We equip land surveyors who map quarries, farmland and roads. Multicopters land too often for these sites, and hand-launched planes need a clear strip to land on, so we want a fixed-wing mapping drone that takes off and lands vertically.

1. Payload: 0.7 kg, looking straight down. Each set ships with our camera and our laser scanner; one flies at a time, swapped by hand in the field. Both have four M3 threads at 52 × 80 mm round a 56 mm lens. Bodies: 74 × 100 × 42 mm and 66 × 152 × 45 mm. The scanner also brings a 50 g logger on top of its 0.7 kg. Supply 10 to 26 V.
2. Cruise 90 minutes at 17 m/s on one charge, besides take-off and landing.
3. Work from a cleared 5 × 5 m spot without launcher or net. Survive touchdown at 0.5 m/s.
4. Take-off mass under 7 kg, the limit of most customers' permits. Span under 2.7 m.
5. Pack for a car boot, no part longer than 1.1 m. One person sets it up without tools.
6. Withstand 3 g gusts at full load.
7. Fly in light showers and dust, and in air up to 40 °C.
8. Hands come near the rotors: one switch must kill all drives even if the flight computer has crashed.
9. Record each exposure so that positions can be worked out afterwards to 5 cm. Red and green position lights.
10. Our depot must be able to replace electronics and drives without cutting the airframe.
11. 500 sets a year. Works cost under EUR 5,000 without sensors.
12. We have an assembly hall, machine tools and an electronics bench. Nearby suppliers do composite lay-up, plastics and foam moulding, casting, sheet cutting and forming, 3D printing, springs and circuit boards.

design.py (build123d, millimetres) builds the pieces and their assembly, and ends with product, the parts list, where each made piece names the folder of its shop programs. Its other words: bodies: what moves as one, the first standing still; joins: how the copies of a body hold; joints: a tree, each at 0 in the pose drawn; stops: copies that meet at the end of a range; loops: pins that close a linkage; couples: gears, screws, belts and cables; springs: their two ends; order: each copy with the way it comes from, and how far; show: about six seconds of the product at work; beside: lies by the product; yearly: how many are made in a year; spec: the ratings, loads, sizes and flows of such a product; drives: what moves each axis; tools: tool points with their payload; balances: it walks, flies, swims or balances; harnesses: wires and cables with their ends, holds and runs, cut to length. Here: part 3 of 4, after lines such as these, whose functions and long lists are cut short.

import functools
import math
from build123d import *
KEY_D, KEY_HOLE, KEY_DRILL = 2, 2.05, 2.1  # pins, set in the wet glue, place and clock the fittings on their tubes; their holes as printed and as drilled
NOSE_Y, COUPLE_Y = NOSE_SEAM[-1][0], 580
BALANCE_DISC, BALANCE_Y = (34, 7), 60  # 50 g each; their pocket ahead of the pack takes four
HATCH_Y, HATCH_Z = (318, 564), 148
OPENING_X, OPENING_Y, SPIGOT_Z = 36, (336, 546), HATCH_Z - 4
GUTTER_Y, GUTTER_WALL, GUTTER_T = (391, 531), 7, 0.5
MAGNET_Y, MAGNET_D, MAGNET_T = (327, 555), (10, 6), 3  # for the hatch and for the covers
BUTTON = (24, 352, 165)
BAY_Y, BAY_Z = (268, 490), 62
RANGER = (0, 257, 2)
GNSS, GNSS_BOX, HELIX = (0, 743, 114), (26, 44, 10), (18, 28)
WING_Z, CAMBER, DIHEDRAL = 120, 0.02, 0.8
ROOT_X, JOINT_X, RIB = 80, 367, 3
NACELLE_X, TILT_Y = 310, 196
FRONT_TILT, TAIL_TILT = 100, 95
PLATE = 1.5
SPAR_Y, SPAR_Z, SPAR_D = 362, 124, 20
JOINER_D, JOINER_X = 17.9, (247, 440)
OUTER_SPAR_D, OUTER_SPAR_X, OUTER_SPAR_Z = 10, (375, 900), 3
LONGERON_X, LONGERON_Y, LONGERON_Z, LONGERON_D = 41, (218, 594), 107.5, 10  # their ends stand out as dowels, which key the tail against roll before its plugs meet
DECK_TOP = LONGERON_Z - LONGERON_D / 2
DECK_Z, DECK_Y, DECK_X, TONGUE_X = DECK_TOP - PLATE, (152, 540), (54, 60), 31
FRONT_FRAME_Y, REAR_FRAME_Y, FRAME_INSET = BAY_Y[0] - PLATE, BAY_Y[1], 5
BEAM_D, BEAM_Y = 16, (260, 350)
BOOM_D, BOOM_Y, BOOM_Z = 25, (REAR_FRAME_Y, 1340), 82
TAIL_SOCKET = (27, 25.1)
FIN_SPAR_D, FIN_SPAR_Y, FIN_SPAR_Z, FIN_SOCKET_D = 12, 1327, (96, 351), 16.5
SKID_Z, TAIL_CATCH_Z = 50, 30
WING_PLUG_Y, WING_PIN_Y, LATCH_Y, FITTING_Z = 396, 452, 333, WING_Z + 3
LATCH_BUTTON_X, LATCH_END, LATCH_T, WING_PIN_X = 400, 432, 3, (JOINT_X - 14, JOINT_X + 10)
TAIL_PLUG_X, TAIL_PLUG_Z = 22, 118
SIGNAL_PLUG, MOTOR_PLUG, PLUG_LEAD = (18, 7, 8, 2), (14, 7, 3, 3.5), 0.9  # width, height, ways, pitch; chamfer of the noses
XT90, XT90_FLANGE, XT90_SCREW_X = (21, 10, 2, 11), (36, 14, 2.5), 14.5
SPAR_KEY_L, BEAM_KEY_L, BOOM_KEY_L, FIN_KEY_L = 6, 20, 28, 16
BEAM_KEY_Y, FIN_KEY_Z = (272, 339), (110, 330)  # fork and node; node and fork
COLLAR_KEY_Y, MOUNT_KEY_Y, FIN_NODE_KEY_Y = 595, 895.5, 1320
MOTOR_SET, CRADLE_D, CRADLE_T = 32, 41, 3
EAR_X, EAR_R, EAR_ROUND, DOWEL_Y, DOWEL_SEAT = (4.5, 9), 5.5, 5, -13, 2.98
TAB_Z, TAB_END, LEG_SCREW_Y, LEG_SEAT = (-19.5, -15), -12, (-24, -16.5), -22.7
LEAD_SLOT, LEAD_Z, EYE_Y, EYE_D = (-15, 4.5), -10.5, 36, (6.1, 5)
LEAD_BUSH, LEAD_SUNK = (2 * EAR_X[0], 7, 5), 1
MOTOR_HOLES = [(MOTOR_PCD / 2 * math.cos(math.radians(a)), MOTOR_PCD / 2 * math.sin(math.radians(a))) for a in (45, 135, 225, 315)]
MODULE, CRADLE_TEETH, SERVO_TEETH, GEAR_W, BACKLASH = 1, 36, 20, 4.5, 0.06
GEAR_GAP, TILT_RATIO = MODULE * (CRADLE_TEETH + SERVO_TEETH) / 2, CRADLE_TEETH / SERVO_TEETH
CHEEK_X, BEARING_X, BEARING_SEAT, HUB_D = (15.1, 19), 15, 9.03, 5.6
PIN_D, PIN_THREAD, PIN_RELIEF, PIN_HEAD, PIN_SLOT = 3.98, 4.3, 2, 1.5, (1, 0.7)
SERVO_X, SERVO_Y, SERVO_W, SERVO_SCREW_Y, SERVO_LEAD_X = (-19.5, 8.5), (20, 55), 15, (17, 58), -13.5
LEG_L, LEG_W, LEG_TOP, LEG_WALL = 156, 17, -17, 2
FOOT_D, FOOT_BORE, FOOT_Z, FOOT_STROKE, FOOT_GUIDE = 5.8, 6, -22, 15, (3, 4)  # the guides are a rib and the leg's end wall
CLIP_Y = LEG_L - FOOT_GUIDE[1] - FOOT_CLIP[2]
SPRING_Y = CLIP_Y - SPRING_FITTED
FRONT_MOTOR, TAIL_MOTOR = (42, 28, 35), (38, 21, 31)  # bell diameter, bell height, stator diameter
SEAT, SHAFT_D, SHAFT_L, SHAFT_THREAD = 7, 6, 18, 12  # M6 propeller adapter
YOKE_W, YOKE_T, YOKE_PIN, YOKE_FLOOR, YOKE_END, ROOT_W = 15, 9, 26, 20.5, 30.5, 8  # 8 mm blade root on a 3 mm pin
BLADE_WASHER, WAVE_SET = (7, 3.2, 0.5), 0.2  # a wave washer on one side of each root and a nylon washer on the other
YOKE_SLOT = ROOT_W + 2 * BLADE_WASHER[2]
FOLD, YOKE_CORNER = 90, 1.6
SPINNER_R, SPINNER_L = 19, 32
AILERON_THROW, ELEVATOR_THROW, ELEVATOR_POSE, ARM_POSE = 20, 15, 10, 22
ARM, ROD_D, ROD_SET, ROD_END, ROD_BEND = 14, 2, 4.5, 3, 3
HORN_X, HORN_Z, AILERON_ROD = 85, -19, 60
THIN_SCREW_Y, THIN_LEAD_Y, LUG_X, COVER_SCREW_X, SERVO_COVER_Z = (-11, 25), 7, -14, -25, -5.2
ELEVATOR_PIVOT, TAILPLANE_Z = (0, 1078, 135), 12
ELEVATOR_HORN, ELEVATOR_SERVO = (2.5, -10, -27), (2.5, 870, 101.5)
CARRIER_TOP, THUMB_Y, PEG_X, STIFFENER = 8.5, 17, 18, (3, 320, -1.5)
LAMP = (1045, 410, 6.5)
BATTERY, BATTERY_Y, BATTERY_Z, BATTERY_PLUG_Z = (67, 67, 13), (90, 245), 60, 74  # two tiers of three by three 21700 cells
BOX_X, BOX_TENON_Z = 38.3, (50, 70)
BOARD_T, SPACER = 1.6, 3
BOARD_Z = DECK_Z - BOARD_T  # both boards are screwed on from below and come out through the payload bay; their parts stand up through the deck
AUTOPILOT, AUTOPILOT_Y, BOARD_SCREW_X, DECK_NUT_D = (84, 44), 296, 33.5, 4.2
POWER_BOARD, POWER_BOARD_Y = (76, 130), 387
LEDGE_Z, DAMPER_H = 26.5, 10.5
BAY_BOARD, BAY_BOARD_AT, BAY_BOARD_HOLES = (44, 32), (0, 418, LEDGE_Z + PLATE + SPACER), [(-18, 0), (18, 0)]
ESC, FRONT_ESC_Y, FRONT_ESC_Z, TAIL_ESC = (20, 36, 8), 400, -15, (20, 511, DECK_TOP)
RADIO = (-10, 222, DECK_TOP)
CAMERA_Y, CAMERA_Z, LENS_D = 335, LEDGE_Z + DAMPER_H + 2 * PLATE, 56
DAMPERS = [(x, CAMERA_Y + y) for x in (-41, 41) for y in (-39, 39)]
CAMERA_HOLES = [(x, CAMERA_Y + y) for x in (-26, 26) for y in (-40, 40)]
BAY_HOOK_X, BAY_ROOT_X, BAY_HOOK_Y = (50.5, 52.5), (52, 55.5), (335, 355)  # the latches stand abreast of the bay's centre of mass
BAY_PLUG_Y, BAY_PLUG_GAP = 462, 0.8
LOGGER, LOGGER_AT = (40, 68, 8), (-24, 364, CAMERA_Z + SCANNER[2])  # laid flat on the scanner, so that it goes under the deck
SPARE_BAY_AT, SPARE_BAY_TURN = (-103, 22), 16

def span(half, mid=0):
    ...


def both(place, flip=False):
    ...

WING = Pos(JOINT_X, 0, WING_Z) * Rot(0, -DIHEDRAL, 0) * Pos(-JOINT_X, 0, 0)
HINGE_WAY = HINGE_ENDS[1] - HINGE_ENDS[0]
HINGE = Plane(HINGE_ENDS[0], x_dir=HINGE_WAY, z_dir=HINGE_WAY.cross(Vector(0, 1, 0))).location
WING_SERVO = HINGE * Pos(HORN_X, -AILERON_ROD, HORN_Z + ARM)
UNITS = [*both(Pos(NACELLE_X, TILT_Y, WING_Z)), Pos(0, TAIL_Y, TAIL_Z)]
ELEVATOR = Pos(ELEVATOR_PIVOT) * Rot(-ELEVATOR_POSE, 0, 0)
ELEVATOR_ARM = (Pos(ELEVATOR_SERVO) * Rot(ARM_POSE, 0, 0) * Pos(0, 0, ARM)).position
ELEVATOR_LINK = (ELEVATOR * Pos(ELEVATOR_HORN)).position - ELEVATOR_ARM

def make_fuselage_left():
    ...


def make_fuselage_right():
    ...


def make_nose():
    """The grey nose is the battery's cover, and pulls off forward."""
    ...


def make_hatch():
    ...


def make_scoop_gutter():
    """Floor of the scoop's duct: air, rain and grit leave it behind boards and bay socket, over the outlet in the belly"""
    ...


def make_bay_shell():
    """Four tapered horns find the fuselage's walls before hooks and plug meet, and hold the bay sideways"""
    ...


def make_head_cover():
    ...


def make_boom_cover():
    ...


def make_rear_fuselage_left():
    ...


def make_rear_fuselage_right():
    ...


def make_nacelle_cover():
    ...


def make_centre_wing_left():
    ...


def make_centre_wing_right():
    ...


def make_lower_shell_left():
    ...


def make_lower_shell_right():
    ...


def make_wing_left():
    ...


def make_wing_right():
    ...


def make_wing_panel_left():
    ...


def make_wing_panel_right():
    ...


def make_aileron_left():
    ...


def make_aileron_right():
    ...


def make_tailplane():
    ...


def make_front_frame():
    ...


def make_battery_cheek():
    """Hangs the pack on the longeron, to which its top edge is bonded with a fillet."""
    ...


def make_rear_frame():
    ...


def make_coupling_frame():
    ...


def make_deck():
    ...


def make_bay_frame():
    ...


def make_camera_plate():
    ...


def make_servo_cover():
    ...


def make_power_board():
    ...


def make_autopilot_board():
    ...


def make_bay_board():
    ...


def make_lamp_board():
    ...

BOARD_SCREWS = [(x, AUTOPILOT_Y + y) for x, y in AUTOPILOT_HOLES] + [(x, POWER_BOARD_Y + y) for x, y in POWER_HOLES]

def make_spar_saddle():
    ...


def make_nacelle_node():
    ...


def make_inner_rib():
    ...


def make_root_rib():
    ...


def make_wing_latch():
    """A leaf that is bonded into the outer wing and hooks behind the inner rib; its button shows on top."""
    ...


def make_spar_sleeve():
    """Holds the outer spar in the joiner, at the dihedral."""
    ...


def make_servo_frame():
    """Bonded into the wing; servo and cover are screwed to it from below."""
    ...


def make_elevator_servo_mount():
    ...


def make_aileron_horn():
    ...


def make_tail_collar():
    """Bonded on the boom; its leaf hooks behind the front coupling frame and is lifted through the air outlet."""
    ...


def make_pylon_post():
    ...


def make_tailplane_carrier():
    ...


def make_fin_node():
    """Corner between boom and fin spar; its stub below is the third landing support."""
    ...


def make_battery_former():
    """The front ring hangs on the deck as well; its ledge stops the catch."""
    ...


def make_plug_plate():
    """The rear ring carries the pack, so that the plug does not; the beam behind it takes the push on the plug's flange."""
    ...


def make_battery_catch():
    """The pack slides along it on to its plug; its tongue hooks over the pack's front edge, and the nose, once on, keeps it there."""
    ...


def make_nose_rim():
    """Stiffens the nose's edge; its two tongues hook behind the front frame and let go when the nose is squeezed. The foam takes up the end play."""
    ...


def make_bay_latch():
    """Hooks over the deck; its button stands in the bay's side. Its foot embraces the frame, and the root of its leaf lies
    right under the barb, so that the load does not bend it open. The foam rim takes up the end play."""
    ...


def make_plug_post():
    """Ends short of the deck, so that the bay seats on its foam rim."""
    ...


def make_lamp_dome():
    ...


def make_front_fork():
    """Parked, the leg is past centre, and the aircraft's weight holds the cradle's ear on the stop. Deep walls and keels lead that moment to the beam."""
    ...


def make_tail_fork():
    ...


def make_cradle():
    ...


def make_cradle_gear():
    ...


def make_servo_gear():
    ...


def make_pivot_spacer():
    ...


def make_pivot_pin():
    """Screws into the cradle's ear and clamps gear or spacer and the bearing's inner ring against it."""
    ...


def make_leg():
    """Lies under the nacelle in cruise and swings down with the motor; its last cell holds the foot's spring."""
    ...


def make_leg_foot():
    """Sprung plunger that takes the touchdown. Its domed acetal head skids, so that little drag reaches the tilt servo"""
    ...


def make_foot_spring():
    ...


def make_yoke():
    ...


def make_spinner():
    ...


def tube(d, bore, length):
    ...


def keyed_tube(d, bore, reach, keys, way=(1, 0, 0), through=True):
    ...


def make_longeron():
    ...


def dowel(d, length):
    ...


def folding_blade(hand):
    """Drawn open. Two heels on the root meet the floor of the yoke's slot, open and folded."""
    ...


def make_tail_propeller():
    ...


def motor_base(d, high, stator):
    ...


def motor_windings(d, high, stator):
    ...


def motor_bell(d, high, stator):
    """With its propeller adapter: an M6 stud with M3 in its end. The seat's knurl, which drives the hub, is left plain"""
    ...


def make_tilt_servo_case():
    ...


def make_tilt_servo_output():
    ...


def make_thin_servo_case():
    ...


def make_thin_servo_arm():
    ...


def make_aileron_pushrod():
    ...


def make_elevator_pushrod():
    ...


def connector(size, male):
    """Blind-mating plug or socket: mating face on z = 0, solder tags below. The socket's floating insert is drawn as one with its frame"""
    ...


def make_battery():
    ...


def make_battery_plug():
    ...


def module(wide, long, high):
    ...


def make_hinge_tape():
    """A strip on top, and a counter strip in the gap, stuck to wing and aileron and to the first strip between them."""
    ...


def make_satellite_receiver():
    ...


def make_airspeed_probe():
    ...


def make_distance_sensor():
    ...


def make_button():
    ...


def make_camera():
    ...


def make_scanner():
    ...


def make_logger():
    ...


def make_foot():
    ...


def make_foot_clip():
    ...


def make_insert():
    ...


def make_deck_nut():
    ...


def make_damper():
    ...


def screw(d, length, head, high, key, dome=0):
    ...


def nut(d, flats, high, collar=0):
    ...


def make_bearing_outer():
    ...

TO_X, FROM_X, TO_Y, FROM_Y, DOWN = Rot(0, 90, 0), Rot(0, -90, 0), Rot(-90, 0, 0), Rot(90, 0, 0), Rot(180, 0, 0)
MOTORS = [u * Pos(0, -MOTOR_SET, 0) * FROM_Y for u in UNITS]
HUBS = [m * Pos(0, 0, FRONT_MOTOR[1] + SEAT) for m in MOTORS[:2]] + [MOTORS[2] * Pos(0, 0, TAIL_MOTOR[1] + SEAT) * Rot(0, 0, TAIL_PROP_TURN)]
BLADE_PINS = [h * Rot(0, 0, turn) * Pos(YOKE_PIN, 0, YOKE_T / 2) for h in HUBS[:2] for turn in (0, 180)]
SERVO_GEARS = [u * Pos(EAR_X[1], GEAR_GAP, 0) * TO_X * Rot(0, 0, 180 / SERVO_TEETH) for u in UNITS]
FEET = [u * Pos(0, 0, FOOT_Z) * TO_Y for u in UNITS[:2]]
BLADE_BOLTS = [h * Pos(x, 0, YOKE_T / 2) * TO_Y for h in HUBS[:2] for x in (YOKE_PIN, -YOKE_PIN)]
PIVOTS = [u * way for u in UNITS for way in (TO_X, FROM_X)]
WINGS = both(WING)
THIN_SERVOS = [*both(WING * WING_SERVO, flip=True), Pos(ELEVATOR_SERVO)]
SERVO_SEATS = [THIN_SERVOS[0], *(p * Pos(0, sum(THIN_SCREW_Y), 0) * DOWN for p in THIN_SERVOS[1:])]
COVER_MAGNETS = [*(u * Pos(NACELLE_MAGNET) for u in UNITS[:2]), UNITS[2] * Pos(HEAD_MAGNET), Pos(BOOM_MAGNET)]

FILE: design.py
ARMS = [THIN_SERVOS[0], THIN_SERVOS[1] * DOWN, THIN_SERVOS[2] * Rot(ARM_POSE, 0, 0) * DOWN]
RODS = [*both(WING * WING_SERVO * Pos(0, 0, -ARM), flip=True), Pos(ELEVATOR_ARM) * Rot(math.degrees(math.atan2(ELEVATOR_LINK.Z, ELEVATOR_LINK.Y)), 0, 0)]
ROD_LENGTHS = [AILERON_ROD, AILERON_ROD, ELEVATOR_LINK.length]
LAMPS = both(WING * Pos(LAMP))
BAYS = [Pos(), Pos(*SPARE_BAY_AT, 0) * Rot(0, 0, SPARE_BAY_TURN) * Pos(0, -BAY_Y[0], 0)]
SOCKETS = [*both(Pos(JOINT_X, WING_PLUG_Y, FITTING_Z) * TO_X * Rot(0, 0, 90)), Pos(-TAIL_PLUG_X, COUPLE_Y, TAIL_PLUG_Z) * TO_Y, Pos(0, COUPLE_Y, TAIL_PLUG_Z) * TO_Y, Pos(0, BAY_PLUG_Y, DECK_Z) * DOWN]
PLUGS = [s * DOWN for s in SOCKETS[:4]] + [b * SOCKETS[4] * Pos(0, 0, BAY_PLUG_GAP) * DOWN for b in BAYS]
MOTOR_SOCKET = Pos(TAIL_PLUG_X, COUPLE_Y, TAIL_PLUG_Z) * TO_Y
BOARD_POSTS = [b * Pos(BAY_BOARD_AT) * Pos(x, y, -SPACER) for b in BAYS for x, y in BAY_BOARD_HOLES]
ESCS = [*both(Pos(NACELLE_X, FRONT_ESC_Y, WING_Z + FRONT_ESC_Z)), Pos(TAIL_ESC) * Rot(0, 0, 180)]
SPAR_KEYS, BOOM_KEYS = (LONGERON_X, -LONGERON_X, NACELLE_X, -NACELLE_X), (COLLAR_KEY_Y, MOUNT_KEY_Y, ELEVATOR_PIVOT[1], FIN_NODE_KEY_Y)

if __name__ == "__main__":
    coupling_frame, camera_plate, bay_shell, bay_frame, bay_board = make_coupling_frame(), make_camera_plate(), make_bay_shell(), make_bay_frame(), make_bay_board()
    cheek, bay_latch, plug_post = make_battery_cheek(), make_bay_latch(), make_plug_post()
    saddle, node, inner_rib, root_rib, latch, sleeve = make_spar_saddle(), make_nacelle_node(), make_inner_rib(), make_root_rib(), make_wing_latch(), make_spar_sleeve()
    servo_frame, horn, aileron_rod, lamp_board, lamp_dome = make_servo_frame(), make_aileron_horn(), make_aileron_pushrod(), make_lamp_board(), make_lamp_dome()
    fork, cradle, cradle_gear, servo_gear, spacer, pin = make_front_fork(), make_cradle(), make_cradle_gear(), make_servo_gear(), make_pivot_spacer(), make_pivot_pin()
    leg, yoke, spinner, blade_cw, blade_ccw = make_leg(), make_yoke(), make_spinner(), folding_blade(1), folding_blade(-1)
    leg_foot, foot_spring, foot_clip = make_leg_foot(), make_foot_spring(), make_foot_clip()
    tilt_case, tilt_output, thin_case, thin_arm = make_tilt_servo_case(), make_tilt_servo_output(), make_thin_servo_case(), make_thin_servo_arm()
    socket, plug, damper, outer_ring = connector(SIGNAL_PLUG, False), connector(SIGNAL_PLUG, True), make_damper(), make_bearing_outer()
    nacelle_cover, servo_cover, hinge_tape, deck_nut = make_nacelle_cover(), make_servo_cover(), make_hinge_tape(), make_deck_nut()
    longeron, beam = make_longeron(), keyed_tube(BEAM_D, BEAM_D - 2, BEAM_Y, BEAM_KEY_Y)
    m3x6, m3x8, m3x12, tapping = *(screw(3, length, 5.7, 1.65, 2, 1.4) for length in (6, 8, 12)), screw(2.2, 6.5, 4.2, 1.8, 1.5, 0.7)
    cap_m3x10, cap_m3x20, lock_nut, prop_nut = screw(3, 10, 5.5, 3, 2.5), screw(3, 20, 5.5, 3, 2.5), nut(3, 5.5, 2.4, 4), nut(SHAFT_D, 10, 5.2, 7)
    turned = lambda y: [Pos(), Pos(0, 2 * y, 0) * Rot(0, 0, 180)]
    assembly = Compound(children=[
        Pos() * make_fuselage_left(),  # Fuselage left-1
        Pos() * make_fuselage_right(),  # Fuselage right-1
        Pos() * make_nose(),  # Nose-1
        Pos() * make_nose_rim(),  # Nose rim-1
        *[Pos(0, BALANCE_Y + k * BALANCE_DISC[1], BATTERY_Z) * TO_Y * tube(BALANCE_DISC[0], 0, BALANCE_DISC[1]) for k in range(3)],  # Balance disc
        Pos() * make_hatch(),  # Hatch-1
        Pos(0, 0, SPIGOT_Z - GUTTER_T) * make_scoop_gutter(),  # Scoop gutter-1
        *[Pos(0, y, z) * tube(MAGNET_D[0], 0, MAGNET_T) for z in (HATCH_Z - MAGNET_T, HATCH_Z) for y in MAGNET_Y],  # Magnet
        *[u * nacelle_cover for u in UNITS[:2]],  # Nacelle cover
        UNITS[2] * make_head_cover(),  # Head cover-1
        Pos() * make_boom_cover(),  # Boom cover-1
        *[p * Pos(0, 0, z) * tube(MAGNET_D[1], 0, MAGNET_T) for p in COVER_MAGNETS for z in (-MAGNET_T, 0)],  # Cover magnet
        Pos(BUTTON) * make_button(),  # Button-1
        Pos() * make_centre_wing_left(),  # Centre wing left-1
        Pos() * make_centre_wing_right(),  # Centre wing right-1
        Pos() * make_lower_shell_left(),  # Lower shell left-1
        Pos() * make_lower_shell_right(),  # Lower shell right-1
        Pos(0, 0, DECK_Z) * make_deck(),  # Deck-1
        Pos(0, FRONT_FRAME_Y + PLATE, 0) * FROM_Y * make_front_frame(),  # Front frame-1
        Pos(0, REAR_FRAME_Y + PLATE, 0) * FROM_Y * make_rear_frame(),  # Rear frame-1
        *[Pos(0, y, 0) * FROM_Y * coupling_frame for y in (COUPLE_Y, COUPLE_Y + PLATE)],  # Coupling frame
        *[Pos(x, LONGERON_Y[0], LONGERON_Z) * TO_Y * longeron for x in (LONGERON_X, -LONGERON_X)],  # Longeron
        *[p * saddle for p in both(Pos(LONGERON_X, 0, 0))],  # Spar saddle
        Pos(-JOINT_X, SPAR_Y, SPAR_Z) * TO_X * keyed_tube(SPAR_D, SPAR_D - 2, span(JOINT_X), SPAR_KEYS, (0, 1, 0), False),  # Centre spar-1
        *[Pos(x, SPAR_Y + SPAR_D / 2 - 1, SPAR_Z) * TO_Y * dowel(KEY_D, SPAR_KEY_L) for x in SPAR_KEYS],  # Spar key
        *[p * node for p in both(Pos(NACELLE_X, SPAR_Y, SPAR_Z))],  # Nacelle node
        *[p * TO_Y * beam for p in both(Pos(NACELLE_X, BEAM_Y[0], SPAR_Z))],  # Nacelle beam
        *[Pos(x - BEAM_KEY_L / 2, y, SPAR_Z) * TO_X * dowel(KEY_D, BEAM_KEY_L) for x in (NACELLE_X, -NACELLE_X) for y in BEAM_KEY_Y],  # Beam key
        *[p * inner_rib for p in both(Pos(JOINT_X - RIB / 2, 0, 0))],  # Inner rib
        Pos(0, REAR_FRAME_Y, BOOM_Z) * TO_Y * tube(*TAIL_SOCKET, COUPLE_Y - REAR_FRAME_Y),  # Tail socket-1
        *[Plane.YZ.offset(x).location * cheek for x in (BOX_X, -BOX_X - PLATE)],  # Battery cheek
        Pos() * make_battery_former(),  # Battery former-1
        Pos() * make_plug_plate(),  # Plug plate-1
        Pos() * make_battery_catch(),  # Battery catch-1
        Pos() * make_battery(),  # Battery-1
        Pos() * make_battery_plug(),  # Battery plug-1
        *[Pos(x, BATTERY_Y[1], BATTERY_PLUG_Z) * FROM_Y * screw(2.2, 9.5, 4.2, 1.8, 1.5, 0.7) for x in span(XT90_SCREW_X)],  # Plug screw

        Pos(0, POWER_BOARD_Y, BOARD_Z) * make_power_board(),  # Power board-1
        Pos(0, AUTOPILOT_Y, BOARD_Z) * make_autopilot_board(),  # Autopilot board-1
        *[Pos(x, y, DECK_TOP) * deck_nut for x, y in BOARD_SCREWS],  # Deck nut
        *[Pos(x, y, BOARD_Z) * DOWN * m3x6 for x, y in BOARD_SCREWS],  # Deck screw
        *[p * tube(6, 3.2, SPACER) for p in BOARD_POSTS],  # Board spacer
        *[p * Pos(0, 0, SPACER + BOARD_T) * m3x12 for p in BOARD_POSTS],  # Board screw
        *[p * Pos(0, 0, -PLATE) * DOWN * lock_nut for p in BOARD_POSTS],  # Board nut
        *[p * module(*ESC) for p in ESCS],  # Speed controller
        Pos(RADIO) * module(30, 44, 8),  # Radio-1
        Pos(GNSS) * make_satellite_receiver(),  # Satellite receiver-1
        Pos() * make_airspeed_probe(),  # Airspeed probe-1
        Pos(RANGER) * make_distance_sensor(),  # Distance sensor-1
        *[p * socket for p in SOCKETS],  # Module socket
        *[p * plug for p in PLUGS],  # Module plug
        MOTOR_SOCKET * connector(MOTOR_PLUG, False),  # Motor socket-1
        MOTOR_SOCKET * DOWN * connector(MOTOR_PLUG, True),  # Motor plug-1
        WINGS[0] * make_wing_left(),  # Wing left-1
        WINGS[1] * make_wing_right(),  # Wing right-1
        WINGS[0] * make_wing_panel_left(),  # Wing panel left-1
        WINGS[1] * make_wing_panel_right(),  # Wing panel right-1
        WINGS[0] * make_aileron_left(),  # Aileron left-1
        WINGS[1] * make_aileron_right(),  # Aileron right-1
        *[p * hinge_tape for p in both(WING * HINGE * Pos(HINGE_WAY.length / 2, 0, 0))],  # Hinge tape
        *[p * root_rib for p in both(Pos(JOINT_X + RIB / 2, 0, 0))],  # Root rib
        *[p * tube(JOINER_D, JOINER_D - 2, JOINER_X[1] - JOINER_X[0]) for p in both(Pos(JOINER_X[0], SPAR_Y, SPAR_Z) * TO_X)],  # Wing joiner
        *[p * sleeve for p in turned(SPAR_Y)],  # Spar sleeve
        *[p * tube(OUTER_SPAR_D, OUTER_SPAR_D - 2, OUTER_SPAR_X[1] - OUTER_SPAR_X[0]) for p in both(WING * Pos(OUTER_SPAR_X[0], SPAR_Y, OUTER_SPAR_Z) * TO_X)],  # Outer spar
        *[p * latch for p in turned(LATCH_Y)],  # Wing latch
        *[p * dowel(4, WING_PIN_X[1] - WING_PIN_X[0]) for p in both(Pos(WING_PIN_X[0], WING_PIN_Y, FITTING_Z) * TO_X)],  # Locating pin
        *[p * servo_frame for p in SERVO_SEATS[:2]],  # Servo frame
        *[p * Pos(0, 0, SERVO_COVER_Z - PLATE) * servo_cover for p in SERVO_SEATS[:2]],  # Servo cover
        *[p * Pos(COVER_SCREW_X, y, SERVO_COVER_Z - PLATE) * DOWN * tapping for p in SERVO_SEATS[:2] for y in THIN_SCREW_Y],  # Cover screw
        *[p * horn for p in both(WING * HINGE * Pos(HORN_X, 0, 0))],  # Aileron horn
        *[p * aileron_rod for p in RODS[:2]],  # Aileron pushrod
        *[p * lamp_board for p in LAMPS],  # Lamp board
        LAMPS[0] * lamp_dome,  # Red lamp dome-1
        LAMPS[1] * Rot(0, 0, 180) * lamp_dome,  # Green lamp dome-1
        *[p * thin_case for p in THIN_SERVOS],  # Thin servo case
        *[p * thin_arm for p in ARMS],  # Thin servo arm
        *[p * Pos(LUG_X, y, -1) * DOWN * tapping for p in SERVO_SEATS for y in THIN_SCREW_Y],  # Thin servo screw
        *[p * Pos(1.2, y, 0) * TO_X * tube(4.5, ROD_D, 1.2) for p, length in zip(RODS, ROD_LENGTHS) for y in (0, length)],  # Rod retainer
        Pos() * make_rear_fuselage_left(),  # Rear fuselage left-1
        Pos() * make_rear_fuselage_right(),  # Rear fuselage right-1
        Pos(0, BOOM_Y[0], BOOM_Z) * TO_Y * keyed_tube(BOOM_D, BOOM_D - 1, BOOM_Y, BOOM_KEYS),  # Boom-1
        *[Pos(-BOOM_KEY_L / 2, y, BOOM_Z) * TO_X * dowel(KEY_D, BOOM_KEY_L) for y in BOOM_KEYS],  # Boom key
        Pos() * make_tail_collar(),  # Tail collar-1
        Pos() * make_fin_node(),  # Fin node-1
        Pos(0, FIN_SPAR_Y, SKID_Z) * make_foot(),  # Tail foot-1
        Pos(0, FIN_SPAR_Y, FIN_SPAR_Z[0]) * keyed_tube(FIN_SPAR_D, FIN_SPAR_D - 2, FIN_SPAR_Z, FIN_KEY_Z),  # Fin spar-1
        *[Pos(-FIN_KEY_L / 2, FIN_SPAR_Y, z) * TO_X * dowel(KEY_D, FIN_KEY_L) for z in FIN_KEY_Z],  # Fin key
        THIN_SERVOS[2] * make_elevator_servo_mount(),  # Elevator servo mount-1
        Pos() * make_pylon_post(),  # Pylon post-1
        ELEVATOR * Pos(-8, 0, 0) * TO_X * tube(3, 0, 16),  # Elevator pin-1
        ELEVATOR * make_tailplane_carrier(),  # Tailplane carrier-1
        RODS[2] * make_elevator_pushrod(),  # Elevator pushrod-1
        ELEVATOR * make_tailplane(),  # Tailplane-1
        ELEVATOR * Pos(-STIFFENER[1] / 2, 0, TAILPLANE_Z + STIFFENER[2]) * TO_X * tube(STIFFENER[0], 0, STIFFENER[1]),  # Tailplane spar-1
        ELEVATOR * Pos(0, THUMB_Y, TAILPLANE_Z + 4) * make_insert(),  # Insert-1
        ELEVATOR * Pos(0, THUMB_Y, TAILPLANE_Z + 4) * screw(3, 6, 12, 3, 0),  # Thumb screw-1
        *[u * fork for u in UNITS[:2]],  # Front fork
        UNITS[2] * make_tail_fork(),  # Tail fork-1
        *[u * cradle for u in UNITS],  # Cradle
        *[u * Pos(EAR_X[1], 0, 0) * TO_X * cradle_gear for u in UNITS],  # Cradle gear
        *[u * Pos(EAR_X[1] - 4, DOWEL_Y, 0) * TO_X * tube(3, 0, 8) for u in UNITS],  # Gear dowel
        *[u * Pos(0, -MOTOR_SET, LEAD_Z) * TO_Y * tube(*LEAD_BUSH) for u in UNITS],  # Lead bush
        *[u * Pos(-EAR_X[1], 0, 0) * FROM_X * spacer for u in UNITS],  # Pivot spacer
        *[p * Pos(0, 0, EAR_X[1]) * pin for p in PIVOTS],  # Pivot pin
        *[p * Pos(0, 0, BEARING_X) * outer_ring for p in PIVOTS],  # Bearing outer
        *[p * Pos(0, 0, BEARING_X) * tube(HUB_D, 4, 4) for p in PIVOTS],  # Bearing inner
        *[u * tilt_case for u in UNITS],  # Tilt servo case
        *[p * tilt_output for p in SERVO_GEARS],  # Tilt servo output
        *[p * servo_gear for p in SERVO_GEARS],  # Servo gear
        *[p * Pos(0, 0, GEAR_W) * tube(7, 3.2, 0.5) for p in SERVO_GEARS],  # Gear washer
        *[p * Pos(0, 0, GEAR_W + 0.5) * m3x6 for p in SERVO_GEARS],  # Gear screw
        *[u * Pos(0, y, 0) * FROM_X * tapping for u in UNITS for y in SERVO_SCREW_Y],  # Tilt servo screw
        *[u * leg for u in UNITS[:2]],  # Leg
        *[u * Pos(0, y, LEG_SEAT) * DOWN * m3x8 for u in UNITS[:2] for y in LEG_SCREW_Y],  # Leg screw
        *[p * leg_foot for p in FEET],  # Leg foot
        *[p * Pos(0, 0, SPRING_Y) * foot_spring for p in FEET],  # Foot spring
        *[p * Pos(0, 0, CLIP_Y) * foot_clip for p in FEET],  # Foot clip
        *[m * motor_base(*FRONT_MOTOR) for m in MOTORS[:2]],  # Front motor base
        *[m * motor_windings(*FRONT_MOTOR) for m in MOTORS[:2]],  # Front motor windings
        *[m * motor_bell(*FRONT_MOTOR) for m in MOTORS[:2]],  # Front motor bell
        MOTORS[2] * motor_base(*TAIL_MOTOR),  # Tail motor base-1
        MOTORS[2] * motor_windings(*TAIL_MOTOR),  # Tail motor windings-1
        MOTORS[2] * motor_bell(*TAIL_MOTOR),  # Tail motor bell-1
        *[m * Pos(x, y, -CRADLE_T) * DOWN * m3x6 for m in MOTORS for x, y in MOTOR_HOLES],  # Motor screw
        *[h * yoke for h in HUBS[:2]],  # Yoke
        *[p * Rot(0, FOLD, 0) * blade_cw for p in BLADE_PINS[:2]],  # Left blade
        *[p * Rot(0, FOLD, 0) * blade_ccw for p in BLADE_PINS[2:]],  # Right blade
        *[p * Pos(0, 0, ROOT_W / 2 - WAVE_SET) * tube(*BLADE_WASHER[:2], BLADE_WASHER[2] + WAVE_SET) for p in BLADE_BOLTS],  # Blade wave washer
        *[p * Pos(0, 0, -YOKE_SLOT / 2) * tube(*BLADE_WASHER) for p in BLADE_BOLTS],  # Blade washer
        *[p * Pos(0, 0, YOKE_W / 2) * cap_m3x20 for p in BLADE_BOLTS],  # Blade screw
        *[p * Pos(0, 0, -YOKE_W / 2) * DOWN * lock_nut for p in BLADE_BOLTS],  # Blade nut
        HUBS[2] * make_tail_propeller(),  # Tail propeller-1
        *[h * Pos(0, 0, YOKE_T) * prop_nut for h in HUBS],  # Propeller nut
        *[h * Pos(0, 0, 1 - SEAT) * spinner for h in HUBS],  # Spinner
        *[h * Pos(0, 0, SPINNER_L - SEAT - 3) * cap_m3x10 for h in HUBS],  # Spinner screw
        *[b * bay_shell for b in BAYS],  # Bay shell
        *[b * Pos(0, 0, LEDGE_Z) * bay_frame for b in BAYS],  # Bay frame
        *[b * p * bay_latch for b in BAYS for p in turned(sum(BAY_HOOK_Y) / 2)],  # Bay latch
        *[b * plug_post for b in BAYS],  # Plug post
        *[b * Pos(x, y, LEDGE_Z + PLATE) * damper for b in BAYS for x, y in DAMPERS],  # Damper
        *[b * Pos(0, 0, CAMERA_Z - PLATE) * camera_plate for b in BAYS],  # Camera plate
        *[b * Pos(x, y, CAMERA_Z - PLATE) * DOWN * m3x6 for b in BAYS for x, y in CAMERA_HOLES],  # Camera screw
        *[b * Pos(BAY_BOARD_AT) * bay_board for b in BAYS],  # Bay board
        BAYS[0] * make_camera(),  # Camera-1
        BAYS[1] * make_scanner(),  # Scanner-1
        BAYS[1] * Pos(LOGGER_AT) * make_logger(),  # Scanner logger-1
    ])


# ---------------------------------------------------------------- product

def made(names, material, finish, **more):
    return {n: {"folder": n.lower().replace(" ", "_"), "material": material, "finish": finish, **more} for n in names.split(", ")}


def bought(name, material, finish, grams, **more):
    return {"bought": name, "material": material, "finish": finish, "grams": grams, **more}


def carbon(d, bore, reach, work=""):
    length = reach[1] - reach[0]
    return bought(f"carbon fibre tube {d} x {bore:g} x {length}{work}", "carbon fibre", "black plastic", round(math.pi / 4 * (d * d - bore * bore) * length * 1.55e-3, 1))


def thread(male, d, a, b):
    return {"male": male, "d": d, "pitch": {3: 0.5, 6: 1}[d], "from": list(a), "to": list(b)}


def motor(which, name, size, grams):
    end = size[1] + SEAT + SHAFT_L
    return {f"{which} motor base": bought(name, "aluminium 7075", "black anodised", grams[0], threads=[thread(False, 3, (x, y, 0), (x, y, 5)) for x, y in MOTOR_HOLES]),
            f"{which} motor windings": bought(name, "copper on silicon steel", "copper", grams[1]),
            f"{which} motor bell": bought(name, "aluminium and steel", "black anodised", grams[2], threads=[thread(True, 6, (0, 0, end - SHAFT_THREAD), (0, 0, end)), thread(False, 3, (0, 0, end), (0, 0, end - 8))])}


def at(place, x=0, y=0, z=0):
    return [round(v, 3) for v in (place * Pos(x, y, z)).position]


def way(place, x=0, y=0, z=0):
    return [round(v, 6) for v in (place * Pos(x, y, z)).position - place.position]


def copies(name, k, each=1):
    """The copies of a piece that belong to the k-th unit."""
    return [f"{n}-{k * each + i + 1}" for n in name.split(", ") for i in range(each)]


def put(names, come=None, travel=40):
    step = {"put": names.split(", ") if isinstance(names, str) else names}
    return {**step, "from": list(come), "travel": travel} if come else step


def glue(first, others, how="glue"):
    return [[first, other, how] for other in (others.split(", ") if isinstance(others, str) else others)]


def glue_keys(name, tube, fittings, k=0):
    """Each key is bonded through a fitting and its tube."""
    fittings = fittings.split(", ")
    return [join for key, fitting in zip(copies(name, k, len(fittings)), fittings) for join in glue(key, [tube, fitting])]


SIDES, STATIONS = ("left", "right"), ("left", "right", "tail")
SURFACES = ("left aileron", "right aileron", "elevator")
FORKS = ("Front fork-1", "Front fork-2", "Tail fork-1")
MOTOR_PARTS = [[f"{which} motor {part}-{k}" for part in ("base", "windings", "bell")] for which, k in (("Front", 1), ("Front", 2), ("Tail", 1))]
BLADES = ("Left blade-1", "Left blade-2", "Right blade-1", "Right blade-2")
FOLDS = ("left fold a", "left fold b", "right fold a", "right fold b")
COVERS = ("Nacelle cover-1", "Nacelle cover-2", "Head cover-1", "Boom cover-1")
HEADS = ("Camera-1", "Scanner-1")
PX, MX, PY, MY, PZ, MZ = (1, 0, 0), (-1, 0, 0), (0, 1, 0), (0, -1, 0), (0, 0, 1), (0, 0, -1)
WHITE, BLACK, DRILLED = "#f1f1ee plastic", "#1c1c1e plastic", ", cut and cross-drilled by its supplier"
TILT_SERVO = "digital mini servo 35 x 15 x 30, steel gears, magnetic encoder, 200 degrees of travel, PA socket, 8 V, 2 N m, 400 degrees a second, 2.9 A at stall"
THIN_SERVO = "thin wing servo 30 x 10 x 30 with arm, metal gears, 8 V, 0.5 N m, 0.75 A at stall"

pieces = {
    **made("Fuselage left, Fuselage right, Hatch, Centre wing left, Centre wing right, Lower shell left, Lower shell right, Wing left, Wing right, Wing panel left, "
           "Wing panel right, Aileron left, Aileron right, Rear fuselage left, Rear fuselage right, Tailplane, Bay shell, Nacelle cover, Head cover, Boom cover", "foam", WHITE),
    **made("Nose", "foam", "#5d6064 plastic"),
    **made("Deck, Front frame, Rear frame, Coupling frame, Battery cheek, Bay frame, Camera plate, Servo cover", "phenolic laminate", BLACK),
    **made("Nose rim, Spar saddle, Nacelle node, Battery former, Plug plate, Battery catch, Spar sleeve, Servo frame, Tail collar, Elevator servo mount, Front fork, Tail fork", "PA12", BLACK),
    **made("Scoop gutter", "ABS", WHITE),
    **made("Spinner", "PC-ABS", BLACK),
    **made("Bay latch", "PC-ABS", WHITE),
    **made("Wing latch, Aileron horn, Fin node, Pylon post, Tailplane carrier, Plug post", "PA12", WHITE),
    **made("Inner rib, Root rib, Leg", "PA6-GF30", WHITE),
    **made("Red lamp dome", "PC", "#d0281c plastic", folder="lamp_dome"),
    **made("Green lamp dome", "PC", "#0c9a58 plastic", folder="lamp_dome"),
    **made("Cradle", "aluminium 6061-T6", "black anodised", threads=[thread(False, 3, (s * EAR_X[1], 0, 0), (s * EAR_X[0], 0, 0)) for s in (1, -1)]
           + [thread(False, 3, (0, y, TAB_Z[0]), (0, y, TAB_Z[1])) for y in LEG_SCREW_Y]),
    **made("Yoke", "aluminium 6061-T6", "black anodised"),
    **made("Cradle gear, Servo gear", "aluminium 7075-T6", "grey anodised"),
    **made("Leg foot", "acetal (POM)", BLACK),
    **made("Foot spring", "stainless steel 304", "stainless steel"),
    **made("Pivot spacer, Balance disc", "stainless steel 303", "stainless steel"),
    **made("Pivot pin", "stainless steel 303", "stainless steel", threads=[thread(True, 3, (0, 0, 0.2), (0, 0, -PIN_THREAD))]),
    **made("Aileron pushrod, Elevator pushrod", "stainless steel 304", "stainless steel"),
    **made("Power board, Autopilot board, Bay board, Lamp board", "FR4", "green plastic"),
    "Longeron": carbon(LONGERON_D, LONGERON_D - 2, LONGERON_Y, ", one end chamfered"),
    "Centre spar": carbon(SPAR_D, SPAR_D - 2, span(JOINT_X), DRILLED),
    "Nacelle beam": carbon(BEAM_D, BEAM_D - 2, BEAM_Y, DRILLED),
    "Wing joiner": carbon(JOINER_D, JOINER_D - 2, JOINER_X),
    "Outer spar": carbon(OUTER_SPAR_D, OUTER_SPAR_D - 2, OUTER_SPAR_X),
    "Boom": carbon(BOOM_D, BOOM_D - 1, BOOM_Y, DRILLED),
    "Tail socket": carbon(*TAIL_SOCKET, (REAR_FRAME_Y, COUPLE_Y)),
    "Fin spar": carbon(FIN_SPAR_D, FIN_SPAR_D - 2, FIN_SPAR_Z, DRILLED),
    "Tailplane spar": bought("carbon fibre rod 3 x 320", "carbon fibre", "black plastic", 3.5),
    **motor("Front", "brushless outrunner motor 3515, 400 KV, 25 V, 600 W, leads to the rear, M6 adapter", FRONT_MOTOR, (20, 62, 53)),
    **motor("Tail", "brushless outrunner motor 3110, 470 KV, 25 V, 330 W, leads to the rear, M6 adapter", TAIL_MOTOR, (13, 35, 32)),
    "Left blade": bought("folding propeller blade 15 x 6, right-hand, 8 mm root", "carbon-filled nylon", "#2b2d30 plastic", 12),
    "Right blade": bought("folding propeller blade 15 x 6, left-hand, 8 mm root", "carbon-filled nylon", "#2b2d30 plastic", 12),
    "Tail propeller": bought("propeller 12.5 x 7, 6 mm bore", "carbon-filled nylon", "#2b2d30 plastic", 18),
    "Tilt servo case": bought(TILT_SERVO, "aluminium", "black anodised", 38),
    "Tilt servo output": bought(TILT_SERVO, "steel", "steel", 2, threads=[thread(False, 3, (0, 0, GEAR_W - 0.3), (0, 0, -3))]),
    "Thin servo case": bought(THIN_SERVO, "aluminium", "#7a2030 paint", 21),
    "Thin servo arm": bought(THIN_SERVO, "pom", "white plastic", 1.5),
    "Bearing outer": bought("flanged ball bearing F684ZZ, 4 x 9 x 4", "stainless steel", "steel", 0.8),
    "Bearing inner": bought("flanged ball bearing F684ZZ, 4 x 9 x 4", "stainless steel", "steel", 0.4),
    "Speed controller": bought("brushless speed controller 40 A, 25 V, with brake and MR60 motor socket", "potted circuit board", "#25408f plastic", 19),
    "Battery": bought("lithium-ion battery pack 6S3P 21700, 21.6 V, 15 Ah, 45 A, 75 A peak, with protection board, power switch, fuse, thermistor and floating anti-spark XT90 socket", "cells in a plastic case", "#34363a plastic", 1500),
    "Battery plug": bought("XT90 panel plug, 45 A, 90 A peak", "nylon", "yellow plastic", 9),
    "Module socket": bought("blind-mate panel socket, floating 0.5 mm each way, 8-way, gold contacts, 5 A", "nylon", "green plastic", 1.5),
    "Module plug": bought("blind-mate panel plug, 8-way, gold contacts, 5 A", "nylon", "green plastic", 1.5),
    "Motor socket": bought("blind-mate power socket, floating 0.5 mm each way, 3-way, 20 A", "nylon", "yellow plastic", 2),
    "Motor plug": bought("blind-mate power plug, 3-way, 20 A", "nylon", "yellow plastic", 2),
    "Radio": bought("2.4 GHz telemetry radio module with antenna, 5 V 2 W", "shielded circuit board", "aluminium", 20),
    "Satellite receiver": bought("dual-band GNSS receiver module for PPK, with raw data, event input, time pulse, helix antenna and compass, 5 V", "plastic", "black plastic", 28),
    "Airspeed probe": bought("pitot-static probe with digital airspeed sensor, 5 V", "stainless steel", "#55504c paint", 12),
    "Distance sensor": bought("laser distance sensor module, 12 m, 5 V", "plastic", "black plastic", 6),
    "Button": bought("sealed latching push button 8 mm, 30 V 0.1 A", "plastic", "#b9b9b4 plastic", 2),
    "Camera": bought("survey camera, full frame, with 35 mm lens, 10 to 26 V 6 W", "magnesium", "black paint", 590, threads=[thread(False, 3, (x, y, CAMERA_Z), (x, y, CAMERA_Z + 6)) for x, y in CAMERA_HOLES]),
    "Scanner": bought("laser scanner with data logger, 10 to 26 V 15 W", "aluminium", "black paint", 700, threads=[thread(False, 3, (x, y, CAMERA_Z), (x, y, CAMERA_Z + 6)) for x, y in CAMERA_HOLES]),
    "Scanner logger": bought("laser scanner with data logger, 10 to 26 V 15 W", "plastic", "white plastic", 50),
    "Damper": bought("push-in vibration damper ball 11 x 10.5", "silicone", "grey rubber", 0.8),
    "Hinge tape": bought("self-adhesive hinge tape, 0.05 film with permanent adhesive, two strips back to back", "PET", WHITE, 1.5, flexible=True),
    "Rod retainer": bought("push-on retaining clip with sprung teeth, for 2 mm rod", "spring steel", "steel", 0.1),
    "Lead bush": bought("rubber cable bush 9 x 7 x 5", "silicone", "black rubber", 0.2),
    "Board spacer": bought("spacer sleeve 6 x 3.2 x 3", "nylon", "white plastic", 0.1),
    "Blade wave washer": bought("wave spring washer 7 x 3.2 x 0.1, 0.9 high, 15 N at 0.5", "stainless spring steel", "stainless steel", 0.03, flexible=True),
    "Blade screw": bought("propeller blade bolt M3 x 20, class 12.9, 14 mm plain shank", "alloy steel", "blackened steel", 1.4, threads=[thread(True, 3, (0, 0, -14), (0, 0, -20))]),
    "Thumb screw": bought("knurled thumb screw M3 x 6, DIN 653", "nylon", "white plastic", 0.5, threads=[thread(True, 3, (0, 0, 0), (0, 0, -6))]),
    # Screws and pivot pins that go into metal are set with thread locker
    **{n: {"bought": name} for name, names in {
        "MAGNET 10x3": "Magnet", "MAGNET 6x3": "Cover magnet", "FOOT 10x3": "Tail foot", "INSERT M3x4": "Insert", "ISO7089 M3": "Gear washer", "NYLON M3": "Blade washer", "DIN6799 4": "Foot clip",
        "ISO2338 2x6": "Spar key", "ISO2338 2x16": "Fin key", "ISO2338 2x20": "Beam key", "ISO2338 2x28": "Boom key", "CLINCH M3": "Deck nut", "TAPPING 2.2x9.5": "Plug screw",
        "ISO2338 4x24": "Locating pin", "ISO2338 3x16": "Elevator pin", "ISO2338 3x8": "Gear dowel", "ISO7380 M3x6": "Gear screw, Motor screw, Camera screw, Deck screw",
        "ISO7380 M3x8": "Leg screw", "ISO7380 M3x12": "Board screw", "ISO4762 M3x10": "Spinner screw", "ISO10511 M3": "Board nut, Blade nut", "ISO7040 M6": "Propeller nut",
        "TAPPING 2.2x6.5": "Thin servo screw, Tilt servo screw, Cover screw"}.items() for n in names.split(", ")},
}

bodies, joints, couples, loops, stops, springs, drives, order = {"airframe": ["Deck-1"]}, [], [], [], [], [], [], []
# Radio, speed controllers and tail foot sit on adhesive tape and peel off; the insert is knurled and melted in
joins = [*glue("Deck-1", "Longeron-1, Longeron-2, Spar saddle-1, Spar saddle-2, Battery former-1, Module socket-5, Radio-1, Speed controller-3, Front frame-1, Rear frame-1"),
         *glue("Deck-1", copies("Deck nut", 0, 8), "press"), *glue_keys("Spar key", "Centre spar-1", "Spar saddle-1, Spar saddle-2, Nacelle node-1, Nacelle node-2"),
         *glue_keys("Boom key", "Boom-1", "Tail collar-1, Elevator servo mount-1, Pylon post-1, Fin node-1"), *glue_keys("Fin key", "Fin spar-1", "Fin node-1, Tail fork-1"),
         *glue("Battery catch-1", "Plug plate-1, Battery former-1"), *glue("Coupling frame-1", "Tail socket-1, Module socket-3, Module socket-4, Motor socket-1"),
         *glue("Fuselage left-1", "Fuselage right-1, Airspeed probe-1, Distance sensor-1, Magnet-1, Magnet-2"), *glue("Hatch-1", "Magnet-3, Magnet-4, Button-1, Scoop gutter-1"),
         *glue("Nose-1", "Nose rim-1, Balance disc-1, Balance disc-2, Balance disc-3"), *glue("Rear frame-1", "Tail socket-1"), *glue("Boom-1", "Tail collar-1, Elevator servo mount-1, Pylon post-1, Fin node-1"),
         *glue("Coupling frame-2", "Tail collar-1, Module plug-3, Module plug-4, Motor plug-1"), *glue("Fin spar-1", "Fin node-1, Tail fork-1"), *glue("Fin node-1", "Tail foot-1"),
         *glue("Rear fuselage left-1", "Rear fuselage right-1, Satellite receiver-1"), *glue("Pylon post-1", "Elevator pin-1"), *glue("Tailplane-1", "Tailplane spar-1"),
         ["Insert-1", "Tailplane carrier-1", "press"], ["Magnet-3", "Magnet-1", "magnet"], ["Magnet-4", "Magnet-2", "magnet"], ["Battery-1", "Battery catch-1", "snap"],
         ["Nose rim-1", "Front frame-1", "snap"], ["Tail collar-1", "Coupling frame-1", "snap"]]

# Tilt units and rotors: 0 is cruise and 90 hover; the front pair yaw the aircraft within 8 degrees of that, and park on their stops
for k, name in enumerate(STATIONS):
    unit, front, (base, windings, bell), one = UNITS[k], k < 2, MOTOR_PARTS[k], lambda n, k=k: f"{n}-{k + 1}"
    bodies[f"{name} cradle"] = [*copies("Cradle, Cradle gear, Gear dowel, Pivot spacer, Lead bush", k), *copies("Pivot pin, Bearing inner", k, 2), *copies("Motor screw", k, 4), base, windings,
                                *(copies("Leg, Foot spring", k) + copies("Leg screw", k, 2) if front else [])]
    bodies[f"{name} servo gear"] = copies("Tilt servo output, Servo gear, Gear washer, Gear screw", k)
    bodies[f"{name} rotor"] = [bell, *copies("Propeller nut, Spinner, Spinner screw", k), *([one("Yoke"), *copies("Blade screw, Blade nut, Blade washer, Blade wave washer", k, 2)] if front else ["Tail propeller-1"])]
    joints += [{"name": f"{name} tilt", "type": "hinge", "on": "airframe", "moves": f"{name} cradle", "at": at(unit), "axis": MX,
                **({"range": [0, FRONT_TILT], "lifted": True} if front else {"range": [0, TAIL_TILT]})},
               {"name": f"{name} tilt servo", "type": "hinge", "on": "airframe", "moves": f"{name} servo gear", "at": at(SERVO_GEARS[k]), "axis": MX},
               {"name": f"{name} rotor", "type": "hinge", "on": f"{name} cradle", "moves": f"{name} rotor", "at": at(MOTORS[k]), "axis": MY}]
    couples.append({"follows": f"{name} tilt servo", "drive": f"{name} tilt", "ratio": -TILT_RATIO, "between": [one("Servo gear"), one("Cradle gear")]})
    drives += [{"joint": f"{name} tilt", "by": [one("Tilt servo case"), one("Tilt servo output")], "rated": round(0.63 * TILT_RATIO, 2), "peak": round(1.85 * TILT_RATIO, 1), "speed": round(400 / TILT_RATIO)},
               {"joint": f"{name} rotor", "by": [base, bell], "rated": 0.45 if front else 0.22, "peak": 0.7 if front else 0.3, "speed": 42000 if front else 48000}]
    joins += [*glue(FORKS[k], copies("Bearing outer", k, 2)), *glue(one("Cradle"), one("Lead bush")), [one("Gear dowel"), one("Cradle"), "press"]]
    if front:
        foot = f"{name} foot"
        bodies[foot] = copies("Leg foot, Foot clip", k)
        joints.append({"name": foot, "type": "slide", "on": f"{name} cradle", "moves": foot, "at": at(FEET[k], z=LEG_L), "axis": MY, "range": [0, FOOT_STROKE]})
        springs.append({"copy": one("Foot spring"), "from": [f"{name} cradle", at(FEET[k], z=SPRING_Y)], "to": [foot, at(FEET[k], z=CLIP_Y)]})
        stops += [{"joint": f"{name} tilt", "at": FRONT_TILT, "between": [one("Cradle"), FORKS[k]]},
                  {"joint": foot, "at": 0, "between": [one("Foot clip"), one("Leg")]}, {"joint": foot, "at": FOOT_STROKE, "between": [one("Leg foot"), one("Leg")]}]
        joins.append([one("Foot clip"), one("Leg foot"), "snap"])
        order.append({"group": f"{name} leg", "steps": [put(one("Leg")), put(one("Foot spring"), PZ), put(one("Leg foot"), PY, 60), put(one("Foot clip"), PZ)]})
    order += [{"group": f"{name} servo", "steps": [put(copies("Tilt servo case, Tilt servo output", k)), put(one("Servo gear"), PX)]},
              {"group": f"{name} motor", "steps": [put(one("Cradle")), put(one("Gear dowel"), PX), put(one("Lead bush"), MY), put(MOTOR_PARTS[k], MY), put(copies("Motor screw", k, 4), PY),
                                                   put(one("Cradle gear"), PX)]},
              {"group": f"{name} tilt unit", "steps": [
                  put(FORKS[k]), put(f"Cover magnet-{2 * k + 1}", PZ), put(copies("Bearing outer, Bearing inner", 2 * k), PX), put(copies("Bearing outer, Bearing inner", 2 * k + 1), MX),
                  put(f"@{name} servo", PZ), put(copies("Tilt servo screw", k, 2), MX), put(one("Gear washer"), PX), put(one("Gear screw"), PX),
                  put(f"@{name} motor", MY), put(copies("Pivot pin", 2 * k), PX), put(one("Pivot spacer"), PZ), put(copies("Pivot pin", 2 * k + 1), MX),
                  *([put(one("Nacelle beam"), PY), put(one("Nacelle node"), PY), put(copies("Beam key", k, 2), PX)] if front else [])]}]

# Service covers: each sits over what it hides and lifts off its magnet. Receiver, probe, lamps and the looms in the ducts are bonded in for good
for k, (cover, base) in enumerate(zip(COVERS, (*FORKS, "Elevator servo mount-1"))):
    lower, upper = copies("Cover magnet", k, 2)
    joins += [[base, lower, "glue"], [cover, upper, "glue"], [upper, lower, "magnet"]]
    order.append({"group": f"cover {k + 1}", "steps": [put(cover), put(upper, MZ)]})

# Spin opens the front blades and the airflow folds them; folded, they turn clear of leg and nacelle for a start in flight.
# For take-off they are spread by hand: a wave washer holds each with 15 N mm, against 9 N mm of its weight
for k, name in enumerate(FOLDS):
    bodies[name] = [BLADES[k]]
    joints.append({"name": name, "type": "hinge", "on": f"{SIDES[k // 2]} rotor", "moves": name, "at": at(BLADE_PINS[k]), "axis": way(BLADE_PINS[k], y=-1), "range": [0, FOLD],
                   "holds_by": [f"Blade wave washer-{k + 1}", BLADES[k]]})
    stops += [{"joint": name, "at": end, "between": [BLADES[k], f"Yoke-{k // 2 + 1}"]} for end in (0, FOLD)]

# Control surfaces: servo arm, pushrod and horn
for k, name in enumerate(SURFACES):
    hinge = [*both(WING * HINGE, flip=True), ELEVATOR][k]
    axis, lever = way(hinge, x=1), (-HORN_Z if k < 2 else -ELEVATOR_HORN[2]) / ARM
    bodies[name] = [f"Aileron {SIDES[k]}-1", f"Aileron horn-{k + 1}"] if k < 2 else copies("Tailplane carrier, Tailplane, Tailplane spar, Insert, Thumb screw", 0)
    bodies[f"{name} arm"] = copies("Thin servo arm", k)
    bodies[f"{name} rod"] = [f"Aileron pushrod-{k + 1}" if k < 2 else "Elevator pushrod-1", *copies("Rod retainer", k, 2)]
    joints += [{"name": name, "type": "hinge", "on": "airframe", "moves": name, "at": at(hinge), "axis": axis,
                **({"range": span(AILERON_THROW), "flexes": f"Hinge tape-{k + 1}"} if k < 2 else {"range": span(ELEVATOR_THROW, ELEVATOR_POSE)})},
               {"name": f"{name} servo", "type": "hinge", "on": "airframe", "moves": f"{name} arm", "at": at(THIN_SERVOS[k]), "axis": axis},
               {"name": f"{name} link", "type": "hinge", "on": f"{name} arm", "moves": f"{name} rod", "at": at(RODS[k]), "axis": axis}]
    loops.append({"between": [f"{name} rod", name], "at": at(RODS[k], y=ROD_LENGTHS[k]), "axis": axis})
    drives.append({"joint": name, "by": copies("Thin servo case, Thin servo arm", k), "rated": round(0.15 * lever, 2), "peak": round(0.45 * lever, 2), "speed": round(400 / lever)})
    joins += glue(bodies[f"{name} rod"][0], copies("Rod retainer", k, 2), "clamp")

bodies["scanner bay"] = [*copies("Bay shell, Bay frame, Plug post, Camera plate, Bay board", 1), *copies("Damper, Camera screw", 1, 4), *copies("Bay latch", 1, 2),
                         *copies("Board spacer, Board screw, Board nut", 1, 2), "Module plug-6", "Scanner-1", "Scanner logger-1"]
joints.append({"name": "scanner bay", "type": "slide", "on": "airframe", "moves": "scanner bay", "at": at(BAYS[1], y=CAMERA_Y), "axis": MY, "range": [0, 320], "loose": True})

# Centre wing, outer wings and payload bays
for k, side in enumerate(SIDES):
    n, out, under, shaft, below = k + 1, (PX, MX)[k], way(WINGS[k], z=-1), way(THIN_SERVOS[k], x=1), way(SERVO_SEATS[k], z=-1)
    joins += [*glue(f"Longeron-{n}", f"Front frame-1, Rear frame-1, Coupling frame-1, Spar saddle-{n}"),
              *glue("Centre spar-1", f"Spar saddle-{n}, Nacelle node-{n}, Inner rib-{n}, Fuselage {side}-1, Centre wing {side}-1, Lower shell {side}-1"),
              *glue(f"Nacelle beam-{n}", copies("Nacelle node, Front fork", k)), *glue_keys("Beam key", f"Nacelle beam-{n}", f"Front fork-{n}, Nacelle node-{n}", k),
              *glue(f"Fuselage {side}-1", f"Front frame-1, Rear frame-1, Coupling frame-1, Centre wing {side}-1"),
              *glue(f"Lower shell {side}-1", f"Centre wing {side}-1, Front fork-{n}, Speed controller-{n}"), *glue(f"Inner rib-{n}", f"Centre wing {side}-1, Module socket-{n}"),
              *glue(f"Rear fuselage {side}-1", "Coupling frame-2, Fin node-1, Fin spar-1, Tail fork-1"),
              *glue(f"Wing {side}-1", [f"Wing panel {side}-1", f"{('Red', 'Green')[k]} lamp dome-1", *copies("Root rib, Wing joiner, Outer spar, Wing latch, Servo frame, Lamp board, Hinge tape", k)]),
              *glue(f"Spar sleeve-{n}", copies("Wing joiner, Outer spar", k)), *glue(f"Root rib-{n}", copies("Wing joiner, Locating pin, Module plug", k)),
              *glue(f"Aileron {side}-1", copies("Aileron horn, Hinge tape", k)), [f"Wing latch-{n}", f"Inner rib-{n}", "snap"],
              *glue(f"Battery cheek-{n}", "Front frame-1, Battery former-1, Plug plate-1"), [f"Bay latch-{n}", "Deck-1", "snap"],
              *glue(f"Bay frame-{n}", [*copies("Bay shell, Plug post", k), *copies("Bay latch", k, 2)]), *glue(f"Plug post-{n}", f"Module plug-{n + 4}"),
              *glue(f"Bay frame-{n}", copies("Damper", k, 4), "snap"), *glue(f"Camera plate-{n}", copies("Damper", k, 4), "snap")]
    order += [{"group": f"{side} wing spar", "steps": [put(f"Wing joiner-{n}"), put(f"Spar sleeve-{n}", out, 80), put(f"Outer spar-{n}", way(WINGS[k], x=out[0]), 80)]},
              {"group": f"{side} wing", "steps": [
                  put(f"Wing {side}-1"), put(f"@{side} wing spar", under), put(f"Wing latch-{n}", MZ), {"put": [f"Root rib-{n}"], "from": [-out[0], 0, 0], "travel": 140},
                  put(copies("Locating pin, Module plug", k), (-out[0], 0, 0)), put(f"Servo frame-{n}", under), put(f"Lamp board-{n}", PZ), put(f"{('Red', 'Green')[k]} lamp dome-1", PZ),
                  put(f"Wing panel {side}-1", under), put(f"Hinge tape-{n}", (0, 1, 1)), put(f"Aileron {side}-1", (0, 1, -0.4), 60), put(f"Aileron horn-{n}", under),
                  put(copies("Thin servo case, Thin servo arm", k), below), put(copies("Thin servo screw", k, 2), below), put(f"Servo cover-{n}", below), put(copies("Cover screw", k, 2), below),
                  put(f"Aileron pushrod-{n}", [-v for v in shaft], 8), put(copies("Rod retainer", k, 2), shaft, 5)]},
              {"group": f"head {n}", "steps": [put([HEADS[k], "Scanner logger-1"][:n]), put(f"Camera plate-{n}", MZ, 50), put(copies("Camera screw", k, 4), MZ)]},
              {"group": f"bay {n}", "steps": [
                  put(f"Bay frame-{n}"), put(copies("Board spacer", k, 2), PZ), put(f"Bay board-{n}", PZ), put(copies("Board screw", k, 2), PZ), put(copies("Board nut", k, 2), MZ),
                  put(copies("Damper", k, 4), PZ), put(f"@head {n}", PZ, 60), *(put(name, way(BAYS[k], x=x)) for name, x in zip(copies("Bay latch", k, 2), (1, -1))),
                  put(f"Plug post-{n}", PZ), put(f"Module plug-{n + 4}", PZ), put(f"Bay shell-{n}", MZ, 70)]}]

order += [
    {"group": "elevator link", "steps": [put("Tailplane carrier-1"), put("Insert-1", way(ELEVATOR, z=1))]},
    {"group": "coupling", "steps": [put("Tail collar-1"), {"put": ["Coupling frame-2"], "path": [[0, 0, -1.6], [0, -30, 0]]}]},
    {"group": "tail", "steps": [
        put("Boom-1"), put("@coupling", MY, 140), put("Module plug-3, Module plug-4, Motor plug-1", MY), put("Elevator servo mount-1", PY, 500), put("Cover magnet-7", PZ),
        put("Pylon post-1", PY, 300), put("Fin node-1", PY), put("Fin spar-1", PZ), put("@tail tilt unit", PZ, 60), put(copies("Boom key", 0, 4) + copies("Fin key", 0, 2), PX),
        put("Thin servo case-3, Thin servo arm-3", PZ), put(copies("Thin servo screw", 2, 2), PZ), put("@elevator link", PZ, 50), put("Elevator pin-1", PX), put("Elevator pushrod-1", MX), put(copies("Rod retainer", 2, 2), PX),
        put("Rear fuselage left-1", PX, 80), put("Satellite receiver-1", MX), put("Rear fuselage right-1", MX, 80), put("Tail foot-1", MZ)]},
    {"group": "tailplane", "steps": [put("Tailplane-1"), put("Tailplane spar-1", way(ELEVATOR, z=-1))]},
    {"group": "battery box", "steps": [put("Plug plate-1"), put("Battery plug-1", MY), put(copies("Plug screw", 0, 2), MY), put("Battery cheek-1", PX), put("Battery former-1", MX),
                                       put("Battery cheek-2", MX), put("Battery catch-1", MY, 130)]},
    {"group": "nose", "steps": [put("Nose-1"), *(put(disc, PY) for disc in copies("Balance disc", 0, 3)), put("Nose rim-1", PY)]},
    {"group": "hatch", "steps": [put("Hatch-1"), put("Magnet-3, Magnet-4, Scoop gutter-1", MZ), put("Button-1", PZ)]},
    put("Deck-1"), put(copies("Deck nut", 0, 8), PZ), put(copies("Longeron", 0, 2), PZ), put(copies("Spar saddle", 0, 2), PZ), put("Front frame-1", MY, 130), put("Rear frame-1", PY, 110), put("Tail socket-1", PY, 110),
    put("Coupling frame-1", PY), put("Module socket-3, Module socket-4, Motor socket-1", PY), put("Module socket-5", PZ), put("@battery box", MY, 130),
    put("Power board-1, Autopilot board-1", MZ, 110), put(copies("Deck screw", 0, 8), MZ), put("Radio-1, Speed controller-3", PZ),
    put("Centre spar-1", PX, 440), put(copies("Spar key", 0, 2), PY, 10), put("Fuselage left-1", PX, 380), put("Airspeed probe-1, Distance sensor-1, Magnet-1, Magnet-2", MX, 90),
    put("Fuselage right-1", MX, 380)]
for k, side in enumerate(SIDES):
    n, out = k + 1, (PX, MX)[k]
    order += [put(f"@{side} tilt unit", out, 90), put(f"Spar key-{n + 2}", PY), put(f"Inner rib-{n}", out), put(f"Module socket-{n}", out), put(f"Lower shell {side}-1", MZ), put(f"Speed controller-{n}", MZ),
              put(f"Centre wing {side}-1", PZ), put(f"@{side} leg", MZ), put(copies("Leg screw", k, 2), MZ), put(f"Yoke-{n}", MY),
              *(put(name, side_way) for i, side_way in ((2 * k, PX), (2 * k + 1, MX)) for name in (BLADES[i], *copies("Blade washer, Blade wave washer", i))),
              put(copies("Blade screw", k, 2), PZ), put(copies("Blade nut", k, 2), MZ), put(f"@{side} wing", out, 140)]
order += [put("@tail", PY, 110), *(put(f"@cover {k + 1}", PZ) for k in range(len(COVERS))), put("Tail propeller-1", MY), put(copies("Propeller nut", 0, 3), MY), put(copies("Spinner", 0, 3), MY), put(copies("Spinner screw", 0, 3), MY),
          put("@tailplane", way(ELEVATOR, z=1), 20), put("Thumb screw-1", way(ELEVATOR, z=1), 20), put("Battery-1", MY, 180), put("@nose", MY, 200), put("@bay 1", MZ, 120),
          put("@hatch", PZ, 50), put("@bay 2", MY, 300)]

servo_pins = lambda signal: [signal, f"V{signal}", "GND"]  # each servo's supply has a fuse of its own
PINOUT = {
    "drives": ["+5V", "GND", "TILT1", "TILT2", "TILT3", "ELEV", "AMPS", "VOLTS", "AIL1", "AIL2", "BLINK", "MOT3", "MOT2", "MOT1", "GND"],
    "data": ["BAY_RX", "BAY_TX", "GPS_RX", "GPS_TX", "PPS", "ARMED", "EXPO", "TRIG", "SDA", "SCL"],
    "radio": ["+5V", "RADIO_TX", "RADIO_RX", "GND"], "airspeed": ["+5V", "SCL", "SDA", "GND"], "distance": ["+5V", "SCL", "SDA", "GND"], "button": ["BUTTON", "GND"],
    "satellite": ["+5V", "GPS_TX", "GPS_RX", "PPS", "EXPO", "SCL", "SDA", "GND"], "tail servos": servo_pins("TILT3") + servo_pins("ELEV"),
    "bay": ["VPAY", "GND", "TRIG", "EXPO", "BAY_TX", "BAY_RX"], "camera": ["VCAM", "GND", "SHUTTER", "FLASH", "CAM_RX", "CAM_TX"],
    **{f"{name} throttle": [f"MOT{k + 1}", "GND"] for k, name in enumerate(STATIONS)},
    **{f"{side} tilt": servo_pins(f"TILT{k + 1}") for k, side in enumerate(SIDES)},
    **{f"{side} wing": [*servo_pins(f"AIL{k + 1}"), "VLAMP", "LAMP"] for k, side in enumerate(SIDES)},
}
SIGNAL_COLOURS = ("white", "yellow", "blue", "green", "orange", "violet", "grey", "brown")
PHASES, FEED = ("U", "V", "W"), ("VBAT", "GND")
FULL_AMPS, PHASE_AMPS = (27.8, 27.8, 15.3), (19, 19, 14.8)  # from the pack at full power; in the phases at the front motors' rated torque and the tail motor's peak
PACK_AMPS, TILT_AMPS, THIN_AMPS = 45, 2.9, 0.75  # in hover; the servos at stall
BOOM_TAPES, DUCT_TAPES = (680, 790, 930, 1050, 1190), (100, 180, 260)
LABEL, REACH = "by a label; the supply pins are alike", "by the lead's length"
FIXED, DUCT_RUN = Pos(), ("t1", 80, "t2", 80, "t3")


def power(ref, **more):
    return {"board": "Power board-1", "ref": f"J{ref}", **more}


def autopilot(ref, **more):
    return {"board": "Autopilot board-1", "ref": f"J{ref}", **more}


def lead(on, place, spot, out, row=PX, by="lead", **more):
    return {"on": on, "by": by, "at": at(place, *spot), "out": way(place, *out), "row": way(place, *row), **more}
